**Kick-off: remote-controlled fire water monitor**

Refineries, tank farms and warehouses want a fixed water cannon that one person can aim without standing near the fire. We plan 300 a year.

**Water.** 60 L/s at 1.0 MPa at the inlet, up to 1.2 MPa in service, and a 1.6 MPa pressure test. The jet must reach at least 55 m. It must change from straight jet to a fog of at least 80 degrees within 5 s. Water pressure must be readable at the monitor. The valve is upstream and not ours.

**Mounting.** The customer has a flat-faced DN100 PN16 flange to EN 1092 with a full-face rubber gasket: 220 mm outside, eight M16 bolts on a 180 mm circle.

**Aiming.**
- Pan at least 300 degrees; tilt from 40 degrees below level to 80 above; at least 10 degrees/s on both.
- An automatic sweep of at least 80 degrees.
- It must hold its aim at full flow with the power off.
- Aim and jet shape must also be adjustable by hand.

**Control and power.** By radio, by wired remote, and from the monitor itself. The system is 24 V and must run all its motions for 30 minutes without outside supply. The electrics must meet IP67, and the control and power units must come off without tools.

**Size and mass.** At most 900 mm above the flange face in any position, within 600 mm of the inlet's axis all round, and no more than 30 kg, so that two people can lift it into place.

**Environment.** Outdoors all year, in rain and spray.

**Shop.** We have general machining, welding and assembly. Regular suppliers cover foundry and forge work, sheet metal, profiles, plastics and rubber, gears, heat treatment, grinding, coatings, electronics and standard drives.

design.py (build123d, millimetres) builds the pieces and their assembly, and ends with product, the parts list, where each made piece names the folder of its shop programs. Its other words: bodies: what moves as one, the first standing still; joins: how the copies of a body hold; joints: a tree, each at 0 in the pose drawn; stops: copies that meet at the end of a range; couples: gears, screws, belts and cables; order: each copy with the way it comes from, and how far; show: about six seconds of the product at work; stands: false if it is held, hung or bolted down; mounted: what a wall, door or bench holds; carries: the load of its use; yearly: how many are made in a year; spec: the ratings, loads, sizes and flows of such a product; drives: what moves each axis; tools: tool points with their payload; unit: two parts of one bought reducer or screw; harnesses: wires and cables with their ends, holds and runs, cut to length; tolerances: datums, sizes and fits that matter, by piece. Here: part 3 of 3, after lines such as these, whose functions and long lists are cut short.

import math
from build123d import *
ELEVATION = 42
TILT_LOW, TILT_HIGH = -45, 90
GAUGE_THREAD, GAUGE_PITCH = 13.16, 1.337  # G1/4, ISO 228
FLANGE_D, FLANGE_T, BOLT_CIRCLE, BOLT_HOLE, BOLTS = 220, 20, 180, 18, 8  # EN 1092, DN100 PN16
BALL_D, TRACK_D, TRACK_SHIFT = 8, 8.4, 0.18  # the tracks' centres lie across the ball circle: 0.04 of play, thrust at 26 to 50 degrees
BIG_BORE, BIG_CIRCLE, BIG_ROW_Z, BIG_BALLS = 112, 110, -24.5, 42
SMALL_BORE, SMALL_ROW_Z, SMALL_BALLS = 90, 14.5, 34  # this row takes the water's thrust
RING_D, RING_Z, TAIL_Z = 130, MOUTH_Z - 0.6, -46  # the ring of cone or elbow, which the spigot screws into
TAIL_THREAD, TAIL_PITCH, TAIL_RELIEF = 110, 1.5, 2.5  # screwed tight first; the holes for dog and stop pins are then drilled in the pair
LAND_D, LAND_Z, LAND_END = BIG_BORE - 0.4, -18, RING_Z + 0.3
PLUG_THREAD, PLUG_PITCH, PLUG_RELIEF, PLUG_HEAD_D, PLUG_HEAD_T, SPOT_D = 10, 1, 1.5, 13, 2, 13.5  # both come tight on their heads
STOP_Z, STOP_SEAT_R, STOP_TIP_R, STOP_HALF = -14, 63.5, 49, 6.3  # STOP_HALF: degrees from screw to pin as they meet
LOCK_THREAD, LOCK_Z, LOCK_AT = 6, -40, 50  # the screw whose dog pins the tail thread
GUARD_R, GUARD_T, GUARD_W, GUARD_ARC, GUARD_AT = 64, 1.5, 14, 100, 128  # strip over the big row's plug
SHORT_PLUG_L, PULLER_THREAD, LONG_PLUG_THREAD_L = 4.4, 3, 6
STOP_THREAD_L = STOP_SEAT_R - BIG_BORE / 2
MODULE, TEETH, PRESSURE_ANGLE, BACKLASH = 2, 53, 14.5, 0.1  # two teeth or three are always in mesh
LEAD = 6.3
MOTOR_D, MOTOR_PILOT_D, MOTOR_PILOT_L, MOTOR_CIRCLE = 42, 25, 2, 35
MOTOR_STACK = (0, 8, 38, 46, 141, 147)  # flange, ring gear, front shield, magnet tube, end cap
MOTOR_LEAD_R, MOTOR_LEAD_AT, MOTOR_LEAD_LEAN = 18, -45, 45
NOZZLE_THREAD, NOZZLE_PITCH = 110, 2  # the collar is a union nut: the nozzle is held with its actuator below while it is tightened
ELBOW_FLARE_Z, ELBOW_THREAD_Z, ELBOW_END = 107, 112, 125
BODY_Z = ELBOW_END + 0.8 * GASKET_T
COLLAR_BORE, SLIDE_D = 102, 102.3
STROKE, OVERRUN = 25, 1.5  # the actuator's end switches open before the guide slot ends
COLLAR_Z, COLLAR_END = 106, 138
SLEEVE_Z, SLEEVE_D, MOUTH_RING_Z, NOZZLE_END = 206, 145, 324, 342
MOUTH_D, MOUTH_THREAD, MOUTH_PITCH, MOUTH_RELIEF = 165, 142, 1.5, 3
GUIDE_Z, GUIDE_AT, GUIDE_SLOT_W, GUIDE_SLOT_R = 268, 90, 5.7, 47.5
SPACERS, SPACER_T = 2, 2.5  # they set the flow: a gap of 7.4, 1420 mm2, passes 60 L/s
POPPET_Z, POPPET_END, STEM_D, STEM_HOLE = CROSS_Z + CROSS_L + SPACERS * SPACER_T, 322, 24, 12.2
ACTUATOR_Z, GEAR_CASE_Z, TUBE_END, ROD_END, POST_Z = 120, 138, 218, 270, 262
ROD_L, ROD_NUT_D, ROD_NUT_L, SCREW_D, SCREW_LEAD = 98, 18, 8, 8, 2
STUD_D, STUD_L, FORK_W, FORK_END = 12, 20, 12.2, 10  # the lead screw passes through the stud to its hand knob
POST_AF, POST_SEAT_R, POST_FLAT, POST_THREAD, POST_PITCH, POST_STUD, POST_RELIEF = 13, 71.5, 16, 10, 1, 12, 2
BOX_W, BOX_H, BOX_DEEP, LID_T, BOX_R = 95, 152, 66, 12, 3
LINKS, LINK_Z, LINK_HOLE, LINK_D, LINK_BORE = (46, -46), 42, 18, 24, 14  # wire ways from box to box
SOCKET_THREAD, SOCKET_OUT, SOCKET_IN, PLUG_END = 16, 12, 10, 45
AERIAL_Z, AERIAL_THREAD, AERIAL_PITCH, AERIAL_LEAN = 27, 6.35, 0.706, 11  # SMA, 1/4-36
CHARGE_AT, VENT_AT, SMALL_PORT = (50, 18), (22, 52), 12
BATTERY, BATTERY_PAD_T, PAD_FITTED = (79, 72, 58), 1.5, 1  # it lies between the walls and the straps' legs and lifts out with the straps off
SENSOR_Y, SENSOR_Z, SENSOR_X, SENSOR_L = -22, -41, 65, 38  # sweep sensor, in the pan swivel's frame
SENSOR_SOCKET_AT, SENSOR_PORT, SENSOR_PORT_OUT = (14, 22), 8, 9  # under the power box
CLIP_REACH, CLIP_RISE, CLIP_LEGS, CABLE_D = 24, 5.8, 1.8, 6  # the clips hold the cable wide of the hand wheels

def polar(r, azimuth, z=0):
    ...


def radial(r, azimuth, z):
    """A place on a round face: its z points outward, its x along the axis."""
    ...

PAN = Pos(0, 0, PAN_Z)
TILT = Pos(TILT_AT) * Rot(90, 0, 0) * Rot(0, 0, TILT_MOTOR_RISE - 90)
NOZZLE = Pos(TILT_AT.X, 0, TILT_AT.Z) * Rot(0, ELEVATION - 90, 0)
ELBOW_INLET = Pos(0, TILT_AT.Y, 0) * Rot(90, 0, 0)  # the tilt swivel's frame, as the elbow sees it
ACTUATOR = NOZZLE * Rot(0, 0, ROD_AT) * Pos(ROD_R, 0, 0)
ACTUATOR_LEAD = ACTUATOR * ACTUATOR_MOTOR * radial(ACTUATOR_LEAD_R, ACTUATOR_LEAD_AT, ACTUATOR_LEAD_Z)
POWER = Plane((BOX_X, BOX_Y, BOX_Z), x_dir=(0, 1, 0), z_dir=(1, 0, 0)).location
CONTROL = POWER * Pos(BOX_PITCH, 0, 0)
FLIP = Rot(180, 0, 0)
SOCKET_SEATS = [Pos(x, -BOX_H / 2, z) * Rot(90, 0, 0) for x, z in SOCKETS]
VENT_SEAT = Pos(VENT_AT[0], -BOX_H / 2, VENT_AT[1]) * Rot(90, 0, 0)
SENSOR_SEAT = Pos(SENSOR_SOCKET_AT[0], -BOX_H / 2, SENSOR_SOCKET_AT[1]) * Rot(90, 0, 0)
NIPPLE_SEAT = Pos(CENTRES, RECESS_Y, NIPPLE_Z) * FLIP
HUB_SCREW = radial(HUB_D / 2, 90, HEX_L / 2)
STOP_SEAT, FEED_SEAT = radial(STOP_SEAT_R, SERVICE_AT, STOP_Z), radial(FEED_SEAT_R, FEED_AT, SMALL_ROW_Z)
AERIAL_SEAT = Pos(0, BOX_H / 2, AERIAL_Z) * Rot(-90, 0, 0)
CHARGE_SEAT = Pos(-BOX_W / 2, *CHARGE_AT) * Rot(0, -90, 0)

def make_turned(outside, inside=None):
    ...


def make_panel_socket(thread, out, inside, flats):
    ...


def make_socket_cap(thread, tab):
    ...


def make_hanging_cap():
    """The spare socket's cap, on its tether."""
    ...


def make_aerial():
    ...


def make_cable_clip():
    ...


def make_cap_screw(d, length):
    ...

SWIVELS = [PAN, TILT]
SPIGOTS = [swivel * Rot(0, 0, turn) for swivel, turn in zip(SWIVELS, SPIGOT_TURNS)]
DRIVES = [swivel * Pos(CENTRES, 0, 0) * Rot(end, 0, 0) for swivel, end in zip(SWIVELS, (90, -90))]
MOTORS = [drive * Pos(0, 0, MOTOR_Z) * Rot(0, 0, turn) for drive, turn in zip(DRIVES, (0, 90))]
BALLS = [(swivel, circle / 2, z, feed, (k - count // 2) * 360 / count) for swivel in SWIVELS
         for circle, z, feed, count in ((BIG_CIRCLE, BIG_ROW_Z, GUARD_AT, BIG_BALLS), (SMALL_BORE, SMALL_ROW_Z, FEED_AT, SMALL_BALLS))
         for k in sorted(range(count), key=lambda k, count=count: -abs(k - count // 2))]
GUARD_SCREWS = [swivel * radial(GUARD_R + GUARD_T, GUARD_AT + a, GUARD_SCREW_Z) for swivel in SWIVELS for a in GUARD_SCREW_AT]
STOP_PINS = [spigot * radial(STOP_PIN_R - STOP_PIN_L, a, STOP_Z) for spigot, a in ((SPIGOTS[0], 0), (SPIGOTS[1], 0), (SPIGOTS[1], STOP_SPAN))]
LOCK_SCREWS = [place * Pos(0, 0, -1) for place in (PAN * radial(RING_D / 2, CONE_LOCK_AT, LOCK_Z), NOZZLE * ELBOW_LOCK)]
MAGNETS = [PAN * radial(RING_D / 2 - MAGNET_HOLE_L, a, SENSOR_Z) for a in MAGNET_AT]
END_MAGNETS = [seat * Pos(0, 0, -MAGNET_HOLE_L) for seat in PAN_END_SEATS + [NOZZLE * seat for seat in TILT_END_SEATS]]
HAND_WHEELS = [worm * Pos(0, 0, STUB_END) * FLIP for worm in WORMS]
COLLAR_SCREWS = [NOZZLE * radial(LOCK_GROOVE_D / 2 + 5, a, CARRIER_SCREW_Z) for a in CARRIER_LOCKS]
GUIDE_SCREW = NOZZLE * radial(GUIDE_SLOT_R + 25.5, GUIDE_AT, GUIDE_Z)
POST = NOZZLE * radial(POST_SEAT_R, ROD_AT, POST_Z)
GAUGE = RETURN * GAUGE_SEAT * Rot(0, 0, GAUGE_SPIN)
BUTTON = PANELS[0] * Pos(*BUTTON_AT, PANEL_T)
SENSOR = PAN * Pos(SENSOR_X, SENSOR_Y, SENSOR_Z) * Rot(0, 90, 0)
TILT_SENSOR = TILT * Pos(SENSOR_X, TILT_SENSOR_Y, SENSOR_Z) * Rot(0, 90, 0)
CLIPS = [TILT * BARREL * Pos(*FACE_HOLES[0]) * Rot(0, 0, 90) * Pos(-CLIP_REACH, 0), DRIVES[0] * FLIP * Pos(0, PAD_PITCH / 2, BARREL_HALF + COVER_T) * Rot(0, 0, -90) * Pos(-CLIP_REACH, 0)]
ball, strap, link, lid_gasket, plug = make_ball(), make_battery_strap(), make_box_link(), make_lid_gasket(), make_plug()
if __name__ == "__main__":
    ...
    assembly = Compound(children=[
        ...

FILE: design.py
        CONTROL * SOCKET_SEATS[3] * make_panel_socket(SOCKET_THREAD, SOCKET_OUT, SOCKET_IN, 19),  # Remote socket-1
        *[CONTROL * seat * plug for seat in SOCKET_SEATS[:3]],  # Cable plug
        CONTROL * SOCKET_SEATS[3] * Rot(0, 0, -20) * make_hanging_cap(),  # Spare cap-1
        POWER * CHARGE_SEAT * make_panel_socket(SMALL_PORT, SOCKET_OUT, 8, 15),  # Charging socket-1
        POWER * CHARGE_SEAT * make_socket_cap(SMALL_PORT, 18),  # Charging cap-1
        POWER * VENT_SEAT * make_turned([(SMALL_PORT, -6), (SMALL_PORT, 0), (19, 0), (19, 17), (16, 20)]),  # Breather vent-1
        POWER * SENSOR_SEAT * make_panel_socket(SENSOR_PORT, SENSOR_PORT_OUT, 8, 11),  # Sensor socket-1
        CONTROL * AERIAL_SEAT * make_panel_socket(AERIAL_THREAD, 10, 8, 10),  # Aerial socket-1
        CONTROL * AERIAL_SEAT * Rot(0, 0, -135) * make_aerial(),  # Aerial-1
        *[place * make_cable_clip() for place in CLIPS],  # Cable clip
        *[place * Pos(CLIP_REACH, 0, CLIP_LEGS) * make_cap_screw(5, 8) for place in CLIPS],  # Clip screw
    ])


# ================================================================ product
def at(place, x=0, y=0, z=0):
    return [round(v, 3) for v in (place * Pos(x, y, z)).position]


def way(place, x=0, y=0, z=1):
    return [round(v, 6) for v in (place * Pos(x, y, z)).position - place.position]


def copies(name, first, last):
    return [f"{name}-{k}" for k in range(first, last + 1)]


def of_axis(n, *names, each=1):
    """The copies of these pieces on the pan (1) or the tilt (2)."""
    return [copy for name in names for copy in copies(name, each * (n - 1) + 1, each * n)]


def put(names, place, travel, z=1):
    """A step: the copies come along the z of that place."""
    return {"put": [names] if isinstance(names, str) else names, "from": way(place, z=z), "travel": travel}


def thread(male, d, pitch, z0, z1, place=Pos()):
    return {"male": male, "d": d, "pitch": pitch, "from": at(place, z=z0), "to": at(place, z=z1)}


def made(name, material, finish, **more):
    return {name: {"folder": name.lower().replace(" ", "_"), "material": material, "finish": finish, **more}}


def bought(what, material, finish, grams, *threads):
    return {"bought": what, "material": material, "finish": finish, "grams": grams, **({"threads": list(threads)} if threads else {})}


def stainless(what):
    return {"bought": what, "material": "stainless steel 316", "finish": "stainless steel"}


def locked(screw):
    return stainless(f"{screw}, thread lock")


def o_ring(size):
    return {"bought": f"ORING {size}", "material": "rubber NBR", "finish": "black rubber"}


RED, BLACK, GREY = "#d8241c paint", "#141414 anodised", "#4a4a4e paint"
CAST, WROUGHT, SHEET = "aluminium A356", "aluminium 6061-T6", "aluminium 5052-H32"  # the castings are A356-T6, heat treated by the foundry
GEARMOTOR = "planetary gear motor 42 mm, brushed, suppressed, 24 V 45 W 2.8 A, gearbox 51:1, 102 rpm, 2.7 N m, sealed IP67"
WORM_BEARING = "angular contact ball bearing 7902-2RS, stainless, sealed, 25 degrees, 15 x 28 x 7"
LINEAR = "electric linear actuator 24 V 1.7 A, 445 N, 6 mm/s, stroke 25, self-locking lead screw with hand knob, end switches, sealed IP67"
MANOMETER = "back-entry pressure gauge 63, glycerine filled, stainless, 0 to 25 bar, G1/4"
PUSH = "panel push button 22 mm, latching, flush, 10 A, lit 24 V, IP67"
GAUGE_PARTS = of_axis(1, "Gauge stem", "Gauge case", "Gauge dial", "Gauge pointer", "Gauge window", "Gauge fill plug")
ACTUATOR_PARTS = of_axis(1, "Actuator case", "Actuator bush", "Actuator nut", "Actuator screw", "Actuator knob", "Actuator rod")
MOTOR_PARTS = ("Gearmotor flange", "Gearmotor gearbox", "Gearmotor shield", "Gearmotor stator", "Gearmotor cap")
ROW = BIG_BALLS + SMALL_BALLS
PAN_END = 180 - STOP_HALF

PIECES = {
    **made("Flange", WROUGHT, RED),
    **made("Base cone", CAST, RED, threads=[thread(False, TAIL_THREAD, TAIL_PITCH, TAIL_Z + TAIL_RELIEF, RING_Z, PAN)]),
    **made("Swivel housing", CAST, RED), **made("Riser elbow", CAST, RED), **made("Return bend", CAST, RED),
    **made("Outlet elbow", CAST, RED, threads=[thread(False, TAIL_THREAD, TAIL_PITCH, TAIL_Z + TAIL_RELIEF, RING_Z, ELBOW_INLET), thread(True, NOZZLE_THREAD, NOZZLE_PITCH, ELBOW_THREAD_Z, ELBOW_END)]),
    **made("Big race", "stainless steel 440C", "stainless steel"), **made("Small race", "stainless steel 440C", "stainless steel"),
    **made("Spigot", "stainless steel 420", "stainless steel", threads=[thread(True, TAIL_THREAD, TAIL_PITCH, TAIL_Z, LAND_END - TAIL_RELIEF)]),
    **made("Worm wheel", "phosphor bronze", "bronze"), **made("Worm", "stainless steel 420", "stainless steel"), **made("Plug guard", SHEET, RED),
    **made("Short ball plug", "stainless steel 303", "stainless steel"),
    **made("Long ball plug", "stainless steel 303", RED, threads=[thread(True, PLUG_THREAD, PLUG_PITCH, -LONG_PLUG_THREAD_L, -PLUG_RELIEF)]),
    **made("Stop screw", "stainless steel 420", "stainless steel", threads=[thread(True, PLUG_THREAD, PLUG_PITCH, -STOP_THREAD_L, -PLUG_RELIEF)]),
    **made("Bearing plate", WROUGHT, RED), **made("Motor plate", WROUGHT, RED), **made("Worm cover", WROUGHT, RED), **made("Sensor bracket", SHEET, RED),
    **made("Nozzle collar", WROUGHT, BLACK, threads=[thread(False, NOZZLE_THREAD, NOZZLE_PITCH, COLLAR_Z, BODY_Z)]),
    **made("Nozzle body", WROUGHT, BLACK), **made("Actuator ring", WROUGHT, BLACK),
    **made("Sleeve", WROUGHT, BLACK, threads=[thread(True, MOUTH_THREAD, MOUTH_PITCH, MOUTH_RING_Z + MOUTH_RELIEF, NOZZLE_END)]),
    **made("Mouth ring", WROUGHT, BLACK, threads=[thread(False, MOUTH_THREAD, MOUTH_PITCH, MOUTH_RING_Z, NOZZLE_END)]),
    **made("Poppet", WROUGHT, BLACK), **made("Cross support", WROUGHT, "anodised aluminium"), **made("Flow straightener", "aluminium 6063-T6", "anodised aluminium"),
    **made("Nozzle gasket", "rubber CR", "black rubber"), **made("Actuator holder", WROUGHT, BLACK),
    **made("Rod post", "stainless steel 303", "stainless steel", threads=[thread(True, POST_THREAD, POST_PITCH, -POST_STUD, -POST_RELIEF)]),
    **made("Box bracket", WROUGHT, RED), **made("Box plate", SHEET, RED), **made("Box link", "PVC", "black plastic"),
    **made("Power box", CAST, RED), **made("Control box", CAST, RED), **made("Power lid", WROUGHT, RED), **made("Control lid", WROUGHT, RED),
    **made("Lid gasket", "rubber EPDM", "black rubber"), **made("Rating plate", SHEET, "anodised aluminium"), **made("Keypad", "rubber EPDM", "#bfc1c2 plastic"),
    **made("Battery strap", SHEET, "aluminium"), **made("Battery pad", "foam", "black rubber"),
    **made("Control board", "FR4", "green plastic"), **made("Key board", "FR4", "green plastic"),
    "Gearmotor flange": bought(GEARMOTOR, "aluminium", "aluminium", 35, *[thread(False, 4, 0.7, 0, 6, Pos(polar(MOTOR_CIRCLE / 2, a))) for a in range(0, 360, 90)]),
    "Gearmotor gearbox": bought(GEARMOTOR, "steel", GREY, 210), "Gearmotor shield": bought(GEARMOTOR, "aluminium", "aluminium", 25),
    "Gearmotor stator": bought(GEARMOTOR, "steel", GREY, 420), "Gearmotor cap": bought(GEARMOTOR, "aluminium", "aluminium", 20),
    "Gearmotor shaft": bought(GEARMOTOR, "steel", "bright steel", 12),
    "Actuator case": bought(LINEAR, "aluminium", "aluminium", 345, thread(True, STUD_D, 1, ACTUATOR_Z - STUD_L, COLLAR_Z + 2)),
    "Actuator rod": bought(LINEAR, "stainless steel", "chrome", 60), "Actuator bush": bought(LINEAR, "brass", "brass", 3),
    "Actuator screw": bought(LINEAR, "stainless steel", "stainless steel", 45), "Actuator knob": bought(LINEAR, "PA6", "black plastic", 18),
    "Actuator nut": bought(LINEAR, "stainless steel", "stainless steel", 8, thread(False, STUD_D, 1, 0, 5)),
    "Gauge stem": bought(MANOMETER, "stainless steel", "stainless steel", 35, thread(True, GAUGE_THREAD, GAUGE_PITCH, 0, -12)),
    "Gauge case": bought(MANOMETER, "stainless steel", "chrome", 150), "Gauge dial": bought(MANOMETER, "aluminium", "white paint", 5),
    "Gauge pointer": bought(MANOMETER, "aluminium", "black paint", 0.3), "Gauge window": bought(MANOMETER, "PC", "clear", 6),
    "Gauge fill plug": bought(MANOMETER, "rubber NBR", "#1d84b5 plastic", 0.5),
    "Swivel ball": bought(f"precision bearing ball {BALL_D} mm, ISO 3290 G20, hardened stainless 440C", "stainless bearing steel 440C", "bright steel", 2.1),
    "Stop pin": bought("hardened dowel pin 6 m6 x 14, stainless C1, ISO 8734", "hardened stainless steel 420", "stainless steel", 3), "Sweep magnet": {"bought": "MAGNET 6x3"},
    "End magnet": {"bought": "MAGNET 6x3", "finish": RED},  # sealed with touch-up paint once it is glued in
    "Wheel key": bought("parallel key DIN6885 A 5 x 5 x 12, stainless", "stainless steel 316", "stainless steel", 2.1),
    "Bearing inner ring": bought(WORM_BEARING, "stainless bearing steel 440C", "bright steel", 5), "Bearing outer ring": bought(WORM_BEARING, "stainless bearing steel 440C", "bright steel", 11),  # with balls and cage
    "Shim": bought("precision shim washer 15 x 19 x 0.5, picked for the end play", "stainless steel 304", "bright steel", 0.4),
    "Tail O-ring": o_ring("90x2.5"), "Water O-ring": o_ring("84x3.5"), "Dust O-ring": o_ring("111x2"), "Worm O-ring": o_ring("9.5x1.5"),
    "Motor O-ring": o_ring("12.5x1.5"), "Sleeve O-ring": o_ring("97x3"),
    "Guide band": {**bought("PTFE piston guide tape 6 x 1.5, scarf cut to length", "PTFE", "#6b5a45 plastic", 6), "flexible": True},
    "Hand wheel": bought("lobed hand wheel 63, brass bush with hexagon bore 10, tapped M4", "PA6", "black plastic", 48, thread(False, 4, 0.7, 0, -6, HUB_SCREW)),
    "Guide screw": bought("dog point set screw ISO 4028 M8 x 25, stainless, thread lock", "stainless steel 316", "stainless steel", 8, thread(True, 8, 1.25, 0, -19.5)),
    "Lock screw": bought("dog point set screw ISO 4028 M6 x 12, stainless, thread lock", "stainless steel 316", "stainless steel", 1.8, thread(True, LOCK_THREAD, 1, 0, -8)),
    "Grease nipple": bought("stainless cone-head grease nipple M6", "stainless steel 303", "stainless steel", 3.1, thread(True, 6, 1, 0, -5.5)),
    "Spring washer": bought("spring lock washer M5, DIN 127 B, 5.1 x 9.2 x 1.2", "stainless steel 304", "stainless steel", 0.4),
    "Collar screw": locked("ISO4026 M5x5"), "Hub screw": locked("ISO4026 M4x6"),
    "Guard screw": {**locked("ISO4762 M2x4"), "finish": "blackened steel"}, "Lid screw": {**stainless("ISO4762 M3x16"), "finish": "blackened steel"},
    "Cover screw": locked("ISO4762 M5x20"), "Pad screw": stainless("ISO4762 M5x30"), "Rod screw": locked("ISO4762 M5x20"),
    "Motor screw": locked("ISO4762 M4x8"), "Holder screw": locked("ISO10642 M4x14"), "Bracket screw": locked("ISO4762 M5x12"),
    "Clip screw": locked("ISO4762 M5x8"), "Inside screw": locked("ISO4762 M3x6"), "Plate screw": locked("ISO10642 M6x16"),
    "Centre screw": stainless("ISO4762 M12x130"), "Centre nut": stainless("ISO7040 M12"), "Poppet spacer": stainless("ISO7089 M12"), "Sensor nut": stainless("ISO4035 M8x1"),
    "Upper knob": bought("round hand knob 40, M6x12 stainless stud", "PA6", "black plastic", 24, thread(True, 6, 1, 0, -12)),
    "Lower knob": bought("round hand knob 22, M6x12 stainless stud", "PA6", "black plastic", 9, thread(True, 6, 1, 0, -12)),
    "Sweep sensor": bought("magnetic reed proximity sensor M8x1, IP67, with lead and angled M8 plug", "PA6-GF30", "black plastic", 6, thread(True, 8, 1, 0, SENSOR_L)),
    "Tilt sensor": bought("magnetic reed proximity sensor M8x1, IP67, with lead", "PA6-GF30", "black plastic", 6, thread(True, 8, 1, 0, SENSOR_L)),
    "Sensor socket": bought("round panel socket M8, 3 contacts, 3 A, IP67, with sealing ring", "nickel brass", "nickel", 5, thread(True, SENSOR_PORT, 1, 0, -8)),
    "Power button": bought(PUSH, "stainless steel 304", "stainless steel", 34, thread(True, 22, 1, 0, -16)),
    "Button nut": bought(PUSH, "nickel brass", "nickel", 5, thread(False, 22, 1, 0, 3)),
    "Battery": bought("lithium-ion battery pack 24 V 5 Ah, 7S, with protection board, thermistor and 10 A fuse", "lithium cells", "#2a5db0 plastic", 560),
    "Light pipe": bought("panel light pipe 4 mm, red lens", "PC", "#ff2020 plastic", 0.15),
    "Panel socket": bought("round panel socket M16, 4 contacts, 5 A, IP67, with sealing ring", "nickel brass", "nickel", 13, thread(True, SOCKET_THREAD, 1, 0, -SOCKET_IN), thread(True, SOCKET_THREAD, 1, 3, SOCKET_OUT)),
    "Remote socket": bought("round panel socket M16, 5 contacts, 3 A, IP67, with sealing ring", "nickel brass", "nickel", 13, thread(True, SOCKET_THREAD, 1, 0, -SOCKET_IN)),
    "Cable plug": bought("round cable plug M16, 4 pins, 5 A, IP67, coded", "PA6-GF30", "#55534f plastic", 16, thread(False, SOCKET_THREAD, 1, 4, SOCKET_OUT)),
    "Spare cap": bought("tethered dust cap for an M16 socket", "rubber EPDM", "black rubber", 3),
    "Charging socket": bought("round charging socket M12, 2 contacts, 5 A, IP67, with sealing ring", "PA6-GF30", "black plastic", 5, thread(True, SMALL_PORT, 1, 0, -8), thread(True, SMALL_PORT, 1, 3, SOCKET_OUT)),
    "Charging cap": bought("tethered screw cap for an M12 socket", "PA6", "black plastic", 4, thread(False, SMALL_PORT, 1, 3.5, SOCKET_OUT)),
    "Breather vent": bought("membrane breather vent M12x1, IP67", "PA6", "black plastic", 5, thread(True, SMALL_PORT, 1, 0, -6)),
    "Aerial socket": bought("SMA bulkhead socket, sealed, with U.FL pigtail", "brass", "brass", 5, thread(True, AERIAL_THREAD, AERIAL_PITCH, 0, -8), thread(True, AERIAL_THREAD, AERIAL_PITCH, 3, 10)),
    "Aerial": bought("hinged whip antenna 433 MHz, SMA", "TPU", "black plastic", 12, thread(False, AERIAL_THREAD, AERIAL_PITCH, 3, 10)),
    "Cable clip": bought("P-clip 6 mm with long tab, band 12 wide, rubber-lined stainless steel, M5", "stainless steel 304", "black rubber", 5.5),
}


def spigot_parts(n):
    return of_axis(n, "Spigot", "Worm wheel", "Wheel key", "Tail O-ring", "Water O-ring", "Dust O-ring", "Lock screw")


def housing_parts(n):
    # the balls count with their housing, though they roll round at half its speed
    return (of_axis(n, "Swivel housing", "Big race", "Small race", "Short ball plug", "Long ball plug", "Stop screw", "Plug guard", "Bearing plate", "Motor plate", "Worm cover", "Grease nipple", *MOTOR_PARTS)
            + of_axis(n, "Guard screw", each=3) + of_axis(n, "Bearing outer ring", each=2) + of_axis(n, "Cover screw", "Spring washer", "Pad screw", "Motor screw", each=4) + of_axis(n, "Swivel ball", each=ROW))


def worm_parts(n):
    return of_axis(n, "Worm", "Worm O-ring", "Motor O-ring", "Shim", "Gearmotor shaft", "Hand wheel", "Hub screw") + of_axis(n, "Bearing inner ring", each=2)


BOX_PARTS = (of_axis(1, "Box bracket", "Sweep sensor", "Sensor nut", "Sensor socket", "Box plate", "Power box", "Control box", "Power lid", "Control lid", "Rating plate", "Keypad", "Power button",
                     "Button nut", "Battery", "Battery pad", "Control board", "Key board", "Remote socket", "Spare cap", "Charging socket", "Charging cap", "Breather vent", "Aerial socket", "Aerial")
             + of_axis(1, "Plate screw", "Upper knob", "Lower knob", "Box link", "Lid gasket", "Battery strap", "Cable clip", "Clip screw", each=2) + of_axis(1, "Light pipe", "Cable plug", "Panel socket", each=3)
             + of_axis(1, "Bracket screw", each=4) + copies("Lid screw", 1, 8) + copies("Inside screw", 1, 12))


def spigot_steps(n, pins):
    """The spigot is screwed tight into its cone or elbow and drilled there; then it takes its lock screw, stop pins, wheel and seals."""
    swivel = SWIVELS[n - 1]
    return [{"group": f"spigot {n}", "steps": [{"put": [f"Spigot-{n}"]}, {"put": [f"Tail O-ring-{n}"], "in_place": "opened"}]},
            put(f"@spigot {n}", swivel, 25), put(f"Lock screw-{n}", LOCK_SCREWS[n - 1], 15),
            *[put(f"Stop pin-{k}", STOP_PINS[k - 1], 15) for k in pins], put(f"Wheel key-{n}", SPIGOTS[n - 1] * radial(1, 0, 0), 15), put(f"Worm wheel-{n}", swivel, 45),
            {"put": [f"Dust O-ring-{n}"], "in_place": "opened"}, {"put": [f"Water O-ring-{n}"], "in_place": "opened"}]  # O-rings are stretched or folded into place


def race_steps(n):
    """Into the welded, turned and coated loop; a pin through each ball hole clocks the race's gap."""
    return [put(f"Small race-{n}", SWIVELS[n - 1], 60, -1), put(f"Big race-{n}", SWIVELS[n - 1], 20, -1)]


def swivel_steps(n):
    """Balls, plugs and stop; then the worm is wound in and takes its bearings, cover and gearmotor."""
    swivel, drive = SWIVELS[n - 1], DRIVES[n - 1]
    guard = swivel * radial(1, GUARD_AT, 0)
    balls = [{**put(name, swivel * radial(1, feed, 0), 30), "turn": {"at": at(swivel), "axis": way(swivel), "angle": -away}} if away else put(name, swivel * radial(1, feed, 0), 30)
             for name, (_, _, _, feed, away) in zip(of_axis(n, "Swivel ball", each=ROW), BALLS)]
    return [*balls, put(f"Short ball plug-{n}", guard, 10), put(f"Long ball plug-{n}", swivel * FEED_SEAT, 20), put(f"Stop screw-{n}", swivel * STOP_SEAT, 20), put(f"Plug guard-{n}", guard, 30),
            *[put(f"Guard screw-{k}", GUARD_SCREWS[k - 1], 10) for k in range(3 * n - 2, 3 * n + 1)],
            {**put(f"Worm-{n}", drive, 140), "lead": LEAD, "at": at(drive)}, put(f"Shim-{n}", drive, 30, -1),
            put(of_axis(2 * n - 1, "Bearing inner ring", "Bearing outer ring"), drive, 20), put(of_axis(2 * n, "Bearing inner ring", "Bearing outer ring"), drive, 30, -1),
            {"put": of_axis(n, "Worm O-ring", "Motor O-ring"), "in_place": "opened"}, put(f"Worm cover-{n}", drive, 30, -1), put(of_axis(n, "Cover screw", each=4), drive, 25, -1),
            put(f"Bearing plate-{n}", drive, 20),
            {"group": f"gearmotor {n}", "steps": [{"put": of_axis(n, *MOTOR_PARTS, "Gearmotor shaft")}, put(f"Motor plate-{n}", drive, 30, -1), put(of_axis(n, "Motor screw", each=4), drive, 20, -1)]},
            put(f"@gearmotor {n}", drive, 25), put(of_axis(n, "Spring washer", each=4), drive, 10), put(of_axis(n, "Pad screw", each=4), drive, 35),
            put(f"Grease nipple-{n}", swivel * NIPPLE_SEAT, 10)]


# Spigots, long ball plugs, stop screws, mouth ring and rod post go in with sealing thread lock; the gauge, and the plates and covers of the barrels, on sealant.
ORDER = [
    {"put": ["Flange-1"]}, put("Base cone-1", PAN, 10), *[put(f"Sweep magnet-{k + 1}", place, 10) for k, place in enumerate(MAGNETS)],
    *[put(f"End magnet-{k}", END_MAGNETS[k - 1], 10) for k in (1, 2)], *spigot_steps(1, [1]),
    {"group": "loop", "steps": [{"put": ["Swivel housing-1"]}, put("Riser elbow-1", PAN, 10), put("Return bend-1", TILT, 10), put("Swivel housing-2", TILT, 10, -1),
                                *race_steps(1), *race_steps(2)]},
    put("@loop", PAN, 80), *swivel_steps(1),
    {"group": "elbow", "steps": [{"put": ["Outlet elbow-1"]}, *[put(f"End magnet-{k}", END_MAGNETS[k - 1], 10) for k in (3, 4)], *spigot_steps(2, [2, 3])]},
    put("@elbow", TILT, 80, -1), *swivel_steps(2),
    {"group": "tilt sensor", "steps": [{"put": ["Sensor bracket-1"]}, put("Tilt sensor-1", TILT_SENSOR, 40), put("Sensor nut-2", TILT_SENSOR, 30, -1)]},
    put("@tilt sensor", TILT_SENSOR, 10), put(copies("Bracket screw", 5, 6), TILT_SENSOR, 20),
    put(GAUGE_PARTS, GAUGE, 20),
    {"group": "sleeve", "steps": [{"put": ["Sleeve-1"]}, put("Mouth ring-1", NOZZLE, 25)]},
    {"group": "nozzle", "steps": [
        {"put": ["Nozzle body-1"]}, put("Cross support-1", NOZZLE, 110, -1), put("Poppet spacer-1", NOZZLE, 70), put("Poppet spacer-2", NOZZLE, 70), put("Poppet-1", NOZZLE, 70),
        put("Centre screw-1", NOZZLE, 135), put("Centre nut-1", NOZZLE, 90, -1), put("Flow straightener-1", NOZZLE, 55, -1), put("Nozzle collar-1", NOZZLE, 230),
        put("Actuator ring-1", NOZZLE, 200), {"put": ["Sleeve O-ring-1"], "in_place": "opened"}, {"put": copies("Guide band", 1, 2), "in_place": "wound"},
        put("@sleeve", NOZZLE, 130), put("Guide screw-1", GUIDE_SCREW, 30),
        *[put(f"Collar screw-{k + 1}", place, 10) for k, place in enumerate(COLLAR_SCREWS)]]},  # with the seats of holder and post in line
    put("Nozzle gasket-1", NOZZLE, 10), put("@nozzle", NOZZLE, 25),
    put("Actuator holder-1", POST, 10), put(copies("Holder screw", 1, 2), POST, 30), put("Rod post-1", POST, 15), put(ACTUATOR_PARTS, POST, 30), put("Rod screw-1", POST, 35),
    {"group": "bracket", "steps": [{"put": ["Box bracket-1"]}, put("Sweep sensor-1", POWER, 40), put("Sensor nut-1", POWER, 30, -1)]},
    put("@bracket", POWER, 10), put(copies("Bracket screw", 1, 4), POWER, 40),
    put("Box plate-1", POWER, 10), put(copies("Plate screw", 1, 2), POWER, 20),
    {"group": "boxes", "steps": [
        {"put": ["Power box-1"]}, put(copies("Box link", 1, 2), TILT, 10, -1), put("Control box-1", TILT, 10, -1),
        put("Charging socket-1", POWER * CHARGE_SEAT, 12), put("Charging cap-1", POWER * CHARGE_SEAT, 12), put("Sensor socket-1", POWER * SENSOR_SEAT, 10),
        put(["Breather vent-1"], PAN, 10, -1), put("Control board-1", POWER, 60), put(copies("Inside screw", 5, 8), POWER, 60),
        put(copies("Panel socket", 1, 3) + ["Remote socket-1"], PAN, 15, -1), put("Spare cap-1", PAN, 15, -1), put("Aerial socket-1", PAN, 12),
        put("Battery-1", POWER, 70), put("Battery pad-1", POWER, 10),
        put(copies("Battery strap", 1, 2), POWER, 60), put(copies("Inside screw", 1, 4), POWER, 60)]},
    put("@boxes", POWER, 20), put(copies("Upper knob", 1, 2) + copies("Lower knob", 1, 2), POWER, 12.5, -1),
    {"group": "power lid", "steps": [{"put": ["Power lid-1"]}, put("Rating plate-1", POWER, 5), put("Power button-1", POWER, 40), put("Button nut-1", POWER, 35, -1), put("Lid gasket-1", POWER, 35, -1)]},
    {"group": "control lid", "steps": [{"put": ["Control lid-1"]}, put("Keypad-1", POWER, 10), put(copies("Light pipe", 1, 3), POWER, 12), put("Key board-1", POWER, 10, -1),
                                       put(copies("Inside screw", 9, 12), POWER, 10, -1), put("Lid gasket-2", POWER, 15, -1)]},
    put("@power lid", POWER, 35), put("@control lid", POWER, 20), put(copies("Lid screw", 1, 8), POWER, 20), put("Aerial-1", PAN, 12), put(copies("Cable plug", 1, 3), PAN, 12, -1),
    *[step for k, place in enumerate(CLIPS) for step in (put(f"Cable clip-{k + 1}", place, 10), put(f"Clip screw-{k + 1}", place, 12))],
    *[step for k, place in enumerate(HAND_WHEELS) for step in (put(f"Hand wheel-{k + 1}", place, 12), put(f"Hub screw-{k + 1}", place * HUB_SCREW, 8))],
]


def end(copy, by, place, **more):
    """A wire's end, which leaves along the z of that place; its pins lie along the x."""
    return {"on": copy, "by": by, "at": at(place), "out": way(place), "row": way(place, 1, z=0), **more}


def on_board(ref, board="Control board-1", **more):
    return {"board": board, "ref": ref, **more}


def socket_end(k, copy):
    return end(copy, "solder", CONTROL * SOCKET_SEATS[k] * FLIP * Pos(0, 0, SOCKET_IN), pitch=3)


def plug_end(k):
    return end(f"Panel socket-{k + 1}", "M17 4", CONTROL * SOCKET_SEATS[k] * Pos(0, 0, PLUG_END), drawn=f"Cable plug-{k + 1}", keyed="coded inserts", amps=5, mm2=1.5)

def motor_end(k):
    return end(f"Gearmotor cap-{k + 1}", "lead", MOTORS[k] * Rot(0, 0, MOTOR_LEAD_AT) * Pos(MOTOR_LEAD_R, 0, MOTOR_STACK[-1]) * Rot(0, MOTOR_LEAD_LEAN, 0))


def clip_hold(k):
    return {"by": f"Cable clip-{k + 1}", "at": at(CLIPS[k], z=CLIP_RISE), "along": way(CLIPS[k], y=1, z=0)}


# 24 V, 7.5 A: battery (protection board, 10 A fuse), power button, J1, 10 A fuse. The button cuts all three drives; the worms and the lead screw then hold.
# Charge, 2 A: socket, J1.6, blocking diode, 3 A fuse, J1.3, battery. The socket's contacts are dead without a charger.
# 3.3 V, 0.2 A: converter U2, for the controller, radio, RS-485 and key board.
# Pan motor, 2.8 A: bridge U3, J2.1-2, socket 1, harness Motors. Tilt motor, 2.8 A: bridge U4, J2.3-4, socket 2, harness Motors. Both limit at 3.9 A.
# Nozzle actuator, 1.7 A: bridge U5, J2.5-6, socket 3, harness Nozzle. It limits at 2.4 A.
# Each bridge reports its own winding current to the controller, which cuts a drive that stays at its limit for 0.1 s and then lets it run only the other way.
# The rotors must not meet the stops at speed: an end magnet closes its reed 6 degrees ahead, and that drive creeps on at a quarter of its speed.
# After switch-on every pan magnet counts as an end, until the pan has passed both sweep magnets or met a stop.
# Tilt sensor: J8, socket 3 contacts 3-4, harness Nozzle.
# Sweep sensor: J4, harness Sweep, sensor socket, harness Sensor. Keys and lamps: J5, harness Keys. Wired remote: J3, socket 4. Aerial: J6.
BATTERY_SOCKET = POWER * Pos(7, BATTERY[1] / 2, 24) * Rot(-90, 0, 0)  # the pack has it on a short lead
OUTPUTS = (("PAN", 2.8), ("TILT", 2.8), ("JET", 1.7))
PAIR = ((1, "A", "red"), (2, "B", "black"))
JET_CORES = [[f"JET_{side}", str(pin), str(pin), colour, OUTPUTS[2][1]] for pin, side, colour in PAIR]
TILT_REED = ((1, "TILT_REED", "brown"), (2, "GND", "blue"))
KEY_LINES = ["+3V3", "GND", "ROW1", "ROW2", "COL1", "COL2", "COL3", "COL4", "LINK", "FAULT"]
HARNESSES = [
    {"name": "Supply", "after": "@boxes",
     "ends": {"battery": end("Battery-1", "XT30", BATTERY_SOCKET), "button": end("Power button-1", "solder", BUTTON * FLIP * Pos(0, 0, 35), pitch=4), "board": on_board("J1", fitted_in_place=True),
              "socket": end("Charging socket-1", "solder", POWER * CHARGE_SEAT * FLIP * Pos(0, 0, 8), pitch=4)},
     "holds": {"fork": {"at": at(POWER, 30, 54, LINK_Z), "along": way(POWER, 1, -0.4, 0)}},
     "runs": [["battery", 45, at(POWER, 12, 60, 32), "fork"], ["button", 100, at(POWER, -16, 58, 24), at(POWER, -4, 65, 36), at(POWER, 12, 62, 50), "fork"],
              ["socket", 90, at(POWER, -26, 44, 22), at(POWER, -8, 42, 36), at(POWER, 10, 48, 44), "fork"],
              ["fork", 70, at(POWER, BOX_W / 2, LINKS[0], LINK_Z), at(CONTROL, -40, LINKS[0] - 2, LINK_Z + 2), "board"]],
     "wires": [["BAT", "battery.1", "button.1", "AWG16 silicone red", 7.5], ["VIN", "button.2", "board.1", "AWG16 silicone red", 7.5], ["GND", "battery.2", "board.2", "AWG16 silicone black", 7.5],
               ["BAT", "board.3", "button.1", "AWG16 silicone red", 2], ["LAMP", "board.4", "button.3", "AWG22 silicone yellow", 0.01], ["GND", "board.5", "button.4", "AWG22 silicone black", 0.01],
               ["CHARGE", "socket.1", "board.6", "AWG22 silicone red", 2], ["GND", "socket.2", "board.7", "AWG22 silicone black", 2]]},
    {"name": "Outputs", "after": "@boxes",
     "ends": {"board": on_board("J2"), "reed": on_board("J8"), **{axis: socket_end(k, f"Panel socket-{k + 1}") for k, (axis, _) in enumerate(OUTPUTS)}},
     "runs": [["board", 45, "PAN"], ["board", 40, "TILT"], ["board", 50, at(CONTROL, -10, -48, 42), "JET"], ["reed", 45, "JET"]],
     "wires": [[f"{axis}_{side}", f"board.{2 * k + pin}", f"{axis}.{pin}", f"AWG20 silicone {colour}", amps]
               for k, (axis, amps) in enumerate(OUTPUTS) for pin, side, colour in PAIR]
              + [[net, f"reed.{pin}", f"JET.{pin + 2}", f"AWG26 silicone {colour}", 0.01] for pin, net, colour in TILT_REED]},
    {"name": "Remote", "after": "@boxes", "ends": {"board": on_board("J3"), "socket": socket_end(3, "Remote socket-1")},
     "runs": [{"via": ["board", 60, at(CONTROL, 28, -38, 38), "socket"], "cover": "twisted"}],
     "wires": [[net, f"board.{k + 1}", f"socket.{k + 1}", f"AWG26 silicone {colour}", 0.1]
               for k, (net, colour) in enumerate((("REMOTE", "red"), ("GND", "black"), ("RS485_A", "white"), ("RS485_B", "blue")))]},
    {"name": "Keys", "after": "@boxes", "ends": {"board": on_board("J5"), "keys": on_board("J1", "Key board-1")},
     "runs": [["board", 120, at(CONTROL, 26, -10, 40), at(CONTROL, 4, -10, 44), "keys"]],
     "wires": [[net, f"board.{k + 1}", f"keys.{k + 1}", f"AWG28 silicone {'red' if k == 0 else 'black' if k == 1 else 'grey'}", 0.02] for k, net in enumerate(KEY_LINES)]},
    {"name": "Aerial", "after": "@boxes",
     "ends": {"board": on_board("J6", exit=way(CONTROL, y=1, z=0)), "socket": end("Aerial socket-1", "lead", CONTROL * AERIAL_SEAT * FLIP * Pos(0, 0, 8))},
     "runs": [["board", 55, "socket"]], "cables": [{"kind": "coax", "d": 1.13, "from": "board", "to": "socket"}]},
    {"name": "Sweep", "after": "@boxes", "ends": {"socket": end("Sensor socket-1", "solder", POWER * SENSOR_SEAT * FLIP * Pos(0, 0, 8), pitch=3), "board": on_board("J4")},
     "runs": [{"via": ["socket", 110, at(POWER, 16, -54, 30), at(POWER, 30, LINKS[1], LINK_Z), at(POWER, BOX_W / 2 + 4, LINKS[1], LINK_Z), "board"], "cover": "twisted"}],
     "wires": [["REED", "socket.1", "board.1", "AWG26 silicone brown", 0.01], ["GND", "socket.2", "board.2", "AWG26 silicone blue", 0.01]]},
    {"name": "Sensor", "ends": {"sensor": end("Sweep sensor-1", "lead", SENSOR * Pos(0, 0, SENSOR_L)),
                                "plug": end("Sensor socket-1", "M8 3", POWER * SENSOR_SEAT * Pos(0, 0, SENSOR_PORT_OUT), exit=way(POWER, z=-1))},
     "runs": [["sensor", 80, [118, -20, 112], "plug"]],
     "cables": [{"kind": "2x0.14 cable", "d": 2.9, "from": "sensor", "to": "plug", "cores": [["REED", "1", "1", "brown", 0.01], ["GND", "2", "2", "blue", 0.01]]}]},
    {"name": "Motors", "ends": {"pan plug": plug_end(0), "tilt plug": plug_end(1), "pan": motor_end(0), "tilt": motor_end(1)},
     "holds": {"join": {"at": [168, 44, 28], "along": [-0.45, -1, 0]}, "fork": {"at": [114, -244, 104], "along": [-0.3, -0.35, 1]}},
     "runs": [{"via": ["pan plug", 58, "join"], "cover": "red sleeve"}, {"via": ["tilt plug", 80, "join"], "cover": "red sleeve"},
              {"via": ["join", 320, [152, -15, 33], [149, -70, 40], [144, -130, 42], [136, -180, 47], [127, -220, 70], "fork"], "cover": "conduit 10", "dressed": True},  # a stiff spiral wrap
              {"via": ["fork", 73, "pan"], "cover": "shrink"},
              {"via": ["fork", 335, [105, -248, 141], [97, -222, 180], [90, -188, 214], [82, -150, 251], [78, -116, 284], [81, -105, 318], [84, -110, 348], "tilt"], "cover": "sleeve", "dressed": True}],
     "wires": [[f"{axis}_{side}", f"{axis.lower()} plug.{pin}", f"{axis.lower()}.{pin}", f"1.5 mm2 silicone {colour}", amps] for axis, amps in OUTPUTS[:2] for pin, side, colour in PAIR]},
    {"name": "Nozzle", "ends": {"plug": plug_end(2), "actuator": end("Actuator case-1", "lead", ACTUATOR_LEAD, out=[-0.4, -0.35, -0.85]),
                                "sensor": end("Tilt sensor-1", "lead", TILT_SENSOR * Pos(0, 0, SENSOR_L)),
                                "splice": {"by": "splice", "at": [-141, -104, 255], "along": [0.05, 0.15, -1], "body": "loop"}},  # glue-lined shrink seals it from jacket to jacket
     "holds": {"tilt clip": clip_hold(0), "pan clip": clip_hold(1)},
     "runs": [["actuator", 350, [-350, -88, 380], [-322, -82, 310], [-250, -98, 305], "tilt clip"],
              ["tilt clip", 94, [-145, -110, 295], "splice"], ["sensor", 76, [-142, -94, 290], "splice"],
              ["splice", 416, [-140, -98, 220], [-132, -80, 150], [-115, -42, 102], [-98, 0, 80], [-72, 62, 82], [-10, 98, 118], "pan clip"],
              ["pan clip", 180, [100, 80, 90], [128, 84, 40], "plug"]],
     "cables": [{"kind": "4x0.5 flex robot cable", "d": CABLE_D, "from": "plug", "to": "splice", "cores": JET_CORES + [[net, str(pin + 2), str(pin + 2), colour, 0.01] for pin, net, colour in TILT_REED]},
                {"kind": "2x0.5 flex robot cable", "d": CABLE_D, "from": "splice", "to": "actuator", "cores": JET_CORES},
                {"kind": "2x0.14 cable", "d": 2.9, "from": "sensor", "to": "splice", "cores": [[net, str(pin), str(pin + 2), colour, 0.01] for pin, net, colour in TILT_REED]}]},
]

product = {
    "name": "Remote-controlled fire water monitor",
    "yearly": 300,
    "pieces": PIECES,
    "bodies": {
        "base": ["Flange-1", "Base cone-1", "Stop pin-1", *copies("Sweep magnet", 1, 2), *copies("End magnet", 1, 2), *spigot_parts(1)],
        "loop": ["Riser elbow-1", "Return bend-1", *housing_parts(1), *housing_parts(2), *GAUGE_PARTS, *BOX_PARTS, "Sensor bracket-1", "Tilt sensor-1", "Sensor nut-2", *copies("Bracket screw", 5, 6)],
        "pan worm": worm_parts(1),
        "tilt worm": worm_parts(2),
        "nozzle": [*of_axis(1, "Outlet elbow", "Nozzle gasket", "Nozzle collar", "Nozzle body", "Flow straightener", "Cross support", "Poppet", "Centre screw", "Centre nut", "Sleeve O-ring",
                            "Actuator ring", "Actuator holder", "Actuator case", "Actuator bush", "Actuator nut"), *copies("Guide band", 1, 2),
                   *spigot_parts(2), *copies("Stop pin", 2, 3), *copies("End magnet", 3, 4), *copies("Collar screw", 1, 3), *copies("Poppet spacer", 1, SPACERS), *copies("Holder screw", 1, 2)],
        "sleeve": of_axis(1, "Sleeve", "Mouth ring", "Guide screw", "Actuator rod", "Rod post", "Rod screw"),
        "lead screw": of_axis(1, "Actuator screw", "Actuator knob"),
    },
    "joins": [
        # TIG welds, all round
        ["Base cone-1", "Flange-1", "weld"], ["Riser elbow-1", "Swivel housing-1", "weld"], ["Return bend-1", "Riser elbow-1", "weld"], ["Swivel housing-2", "Return bend-1", "weld"],
        *[[f"Small race-{n}", f"Swivel housing-{n}", "snap"] for n in (1, 2)],
        *[[f"Big race-{n}", f"Swivel housing-{n}", "glue"] for n in (1, 2)],  # on its shoulder, in retaining compound, which also keeps rain out of the seat
        *[[f"Worm wheel-{n}", f"Spigot-{n}", "press"] for n in (1, 2)], *[[f"Stop pin-{k}", f"Spigot-{n}", "press"] for k, n in ((1, 1), (2, 2), (3, 2))],
        *[[f"Bearing inner ring-{k}", f"Worm-{(k + 1) // 2}", "press"] for k in range(1, 5)],
        *[[magnet, "Base cone-1", "glue"] for magnet in copies("Sweep magnet", 1, 2)], *[[pipe, "Control lid-1", "glue"] for pipe in copies("Light pipe", 1, 3)],
        *[[magnet, ring, "glue"] for n, ring in ((1, "Base cone-1"), (2, "Outlet elbow-1")) for magnet in of_axis(n, "End magnet", each=2)],
        *[[link, box, "glue"] for link in copies("Box link", 1, 2) for box in ("Power box-1", "Control box-1")],  # adhesive sealant
        ["Rating plate-1", "Power lid-1", "glue"], ["Keypad-1", "Control lid-1", "glue"],
        ["Spare cap-1", "Remote socket-1", "press"],  # the eye of its rubber tether is stretched over the socket
        *[["Battery pad-1", strap, "glue"] for strap in copies("Battery strap", 1, 2)],  # self-adhesive on the side away from the battery
        ["Lid gasket-1", "Power lid-1", "glue"], ["Lid gasket-2", "Control lid-1", "glue"],  # self-adhesive
        ["Actuator bush-1", "Actuator case-1", "press"], ["Actuator knob-1", "Actuator screw-1", "press"],
        # the gauge comes as one unit, with its pointer on the movement's arbor
        ["Gauge dial-1", "Gauge case-1", "glue"], ["Gauge pointer-1", "Gauge dial-1", "press"], ["Gauge fill plug-1", "Gauge case-1", "press"], ["Gauge case-1", "Gauge window-1", "crimp"],
    ],
    "joints": [
        {"name": "pan", "type": "hinge", "on": "base", "moves": "loop", "at": at(PAN), "axis": way(PAN), "range": [-PAN_END, PAN_END]},
        {"name": "tilt", "type": "hinge", "on": "loop", "moves": "nozzle", "at": at(TILT), "axis": way(TILT, z=-1), "range": [TILT_LOW - ELEVATION, TILT_HIGH - ELEVATION]},
        {"name": "sleeve", "type": "slide", "on": "nozzle", "moves": "sleeve", "at": at(NOZZLE, z=GUIDE_Z), "axis": way(NOZZLE), "range": [-STROKE, 0]},
        {"name": "pan worm", "type": "hinge", "on": "loop", "moves": "pan worm", "at": at(DRIVES[0]), "axis": way(DRIVES[0])},
        {"name": "tilt worm", "type": "hinge", "on": "loop", "moves": "tilt worm", "at": at(DRIVES[1]), "axis": way(DRIVES[1])},
        {"name": "lead screw", "type": "hinge", "on": "nozzle", "moves": "lead screw", "at": at(ACTUATOR, z=ACTUATOR_Z), "axis": way(ACTUATOR)},
    ],
    "stops": [
        *[{"joint": "pan", "at": end, "between": ["Stop screw-1", "Stop pin-1"]} for end in (-PAN_END, PAN_END)],
        {"joint": "tilt", "at": TILT_LOW - ELEVATION, "between": ["Stop pin-2", "Stop screw-2"]}, {"joint": "tilt", "at": TILT_HIGH - ELEVATION, "between": ["Stop pin-3", "Stop screw-2"]},
        # the actuator's own ends, where its switches open
        {"joint": "sleeve", "at": -STROKE, "between": ["Actuator rod-1", "Actuator case-1"]}, {"joint": "sleeve", "at": 0, "between": ["Actuator rod-1", "Actuator bush-1"]},
    ],
    "couples": [{"follows": "pan worm", "drive": "pan", "ratio": -TEETH, "between": ["Worm-1", "Worm wheel-1"]},
                {"follows": "tilt worm", "drive": "tilt", "ratio": TEETH, "between": ["Worm-2", "Worm wheel-2"]},
                {"follows": "lead screw", "drive": "sleeve", "ratio": -360 / SCREW_LEAD, "between": ["Actuator screw-1", "Actuator rod-1"], "unit": True}],
    # 2.7 N m x 53 x 0.3 for the worm as it starts; the peak is at the bridges' current limit
    "drives": [{"joint": "pan", "by": ["Gearmotor stator-1", "Gearmotor shaft-1"], "rated": 43, "peak": 60, "speed": 11.5},
               {"joint": "tilt", "by": ["Gearmotor stator-2", "Gearmotor shaft-2"], "rated": 43, "peak": 60, "speed": 11.5},
               {"joint": "sleeve", "by": ["Actuator case-1", "Actuator rod-1"], "rated": 445, "peak": 445, "speed": 6}],
    "tools": [{"on": "Poppet-1", "at": at(NOZZLE, z=POPPET_END), "payload_kg": 2}],  # the water that fills elbow and nozzle, all taken at the tip
    "carries": [{"on": ["Nozzle body-1"], "newtons": 2700, "way": way(NOZZLE, z=-1)}],  # recoil of 60 L/s at 45 m/s
    "harnesses": HARNESSES,
    "order": ORDER,
    "show": [{"move": {"pan": -50, "tilt": -35}, "seconds": 2}, {"move": {"sleeve": -STROKE}, "seconds": 1}, {"move": {"pan": 45, "tilt": -10}, "seconds": 2},
             {"move": {"pan": 0, "tilt": 35, "sleeve": 0}, "seconds": 1.5}, {"move": {"tilt": 0}, "seconds": 1}],
    "stands": False,
    "mounted": ["Flange-1"],  # by eight M16 bolts, on the installer's flat flange and full-face rubber gasket; the valve lies upstream
    "tolerances": {"together": [["Spigot", "Base cone"], ["Spigot", "Outlet elbow"]]},
    "spec": {
        "grams": 23000,
        "volts": 24, "watts": 180, "ip": 67, "use": "outdoor", "mates": [["Flange-1", f"PCD {BOLT_CIRCLE}"]],  # IP67 holds for the electrics
        "flows": [{"of": "water", "bar": 12, "in": [0, 0, 5], "out": at(NOZZLE, SLIDE_D / 2 - 6, 0, POPPET_END - 8), "bore": 6}],  # the narrowest place is the ring gap at the poppet, no round bore
        "loads": [{"in": name, "bar": 16} for name in ("Base cone-1", "Return bend-1", "Outlet elbow-1", "Nozzle body-1")],
    },
}
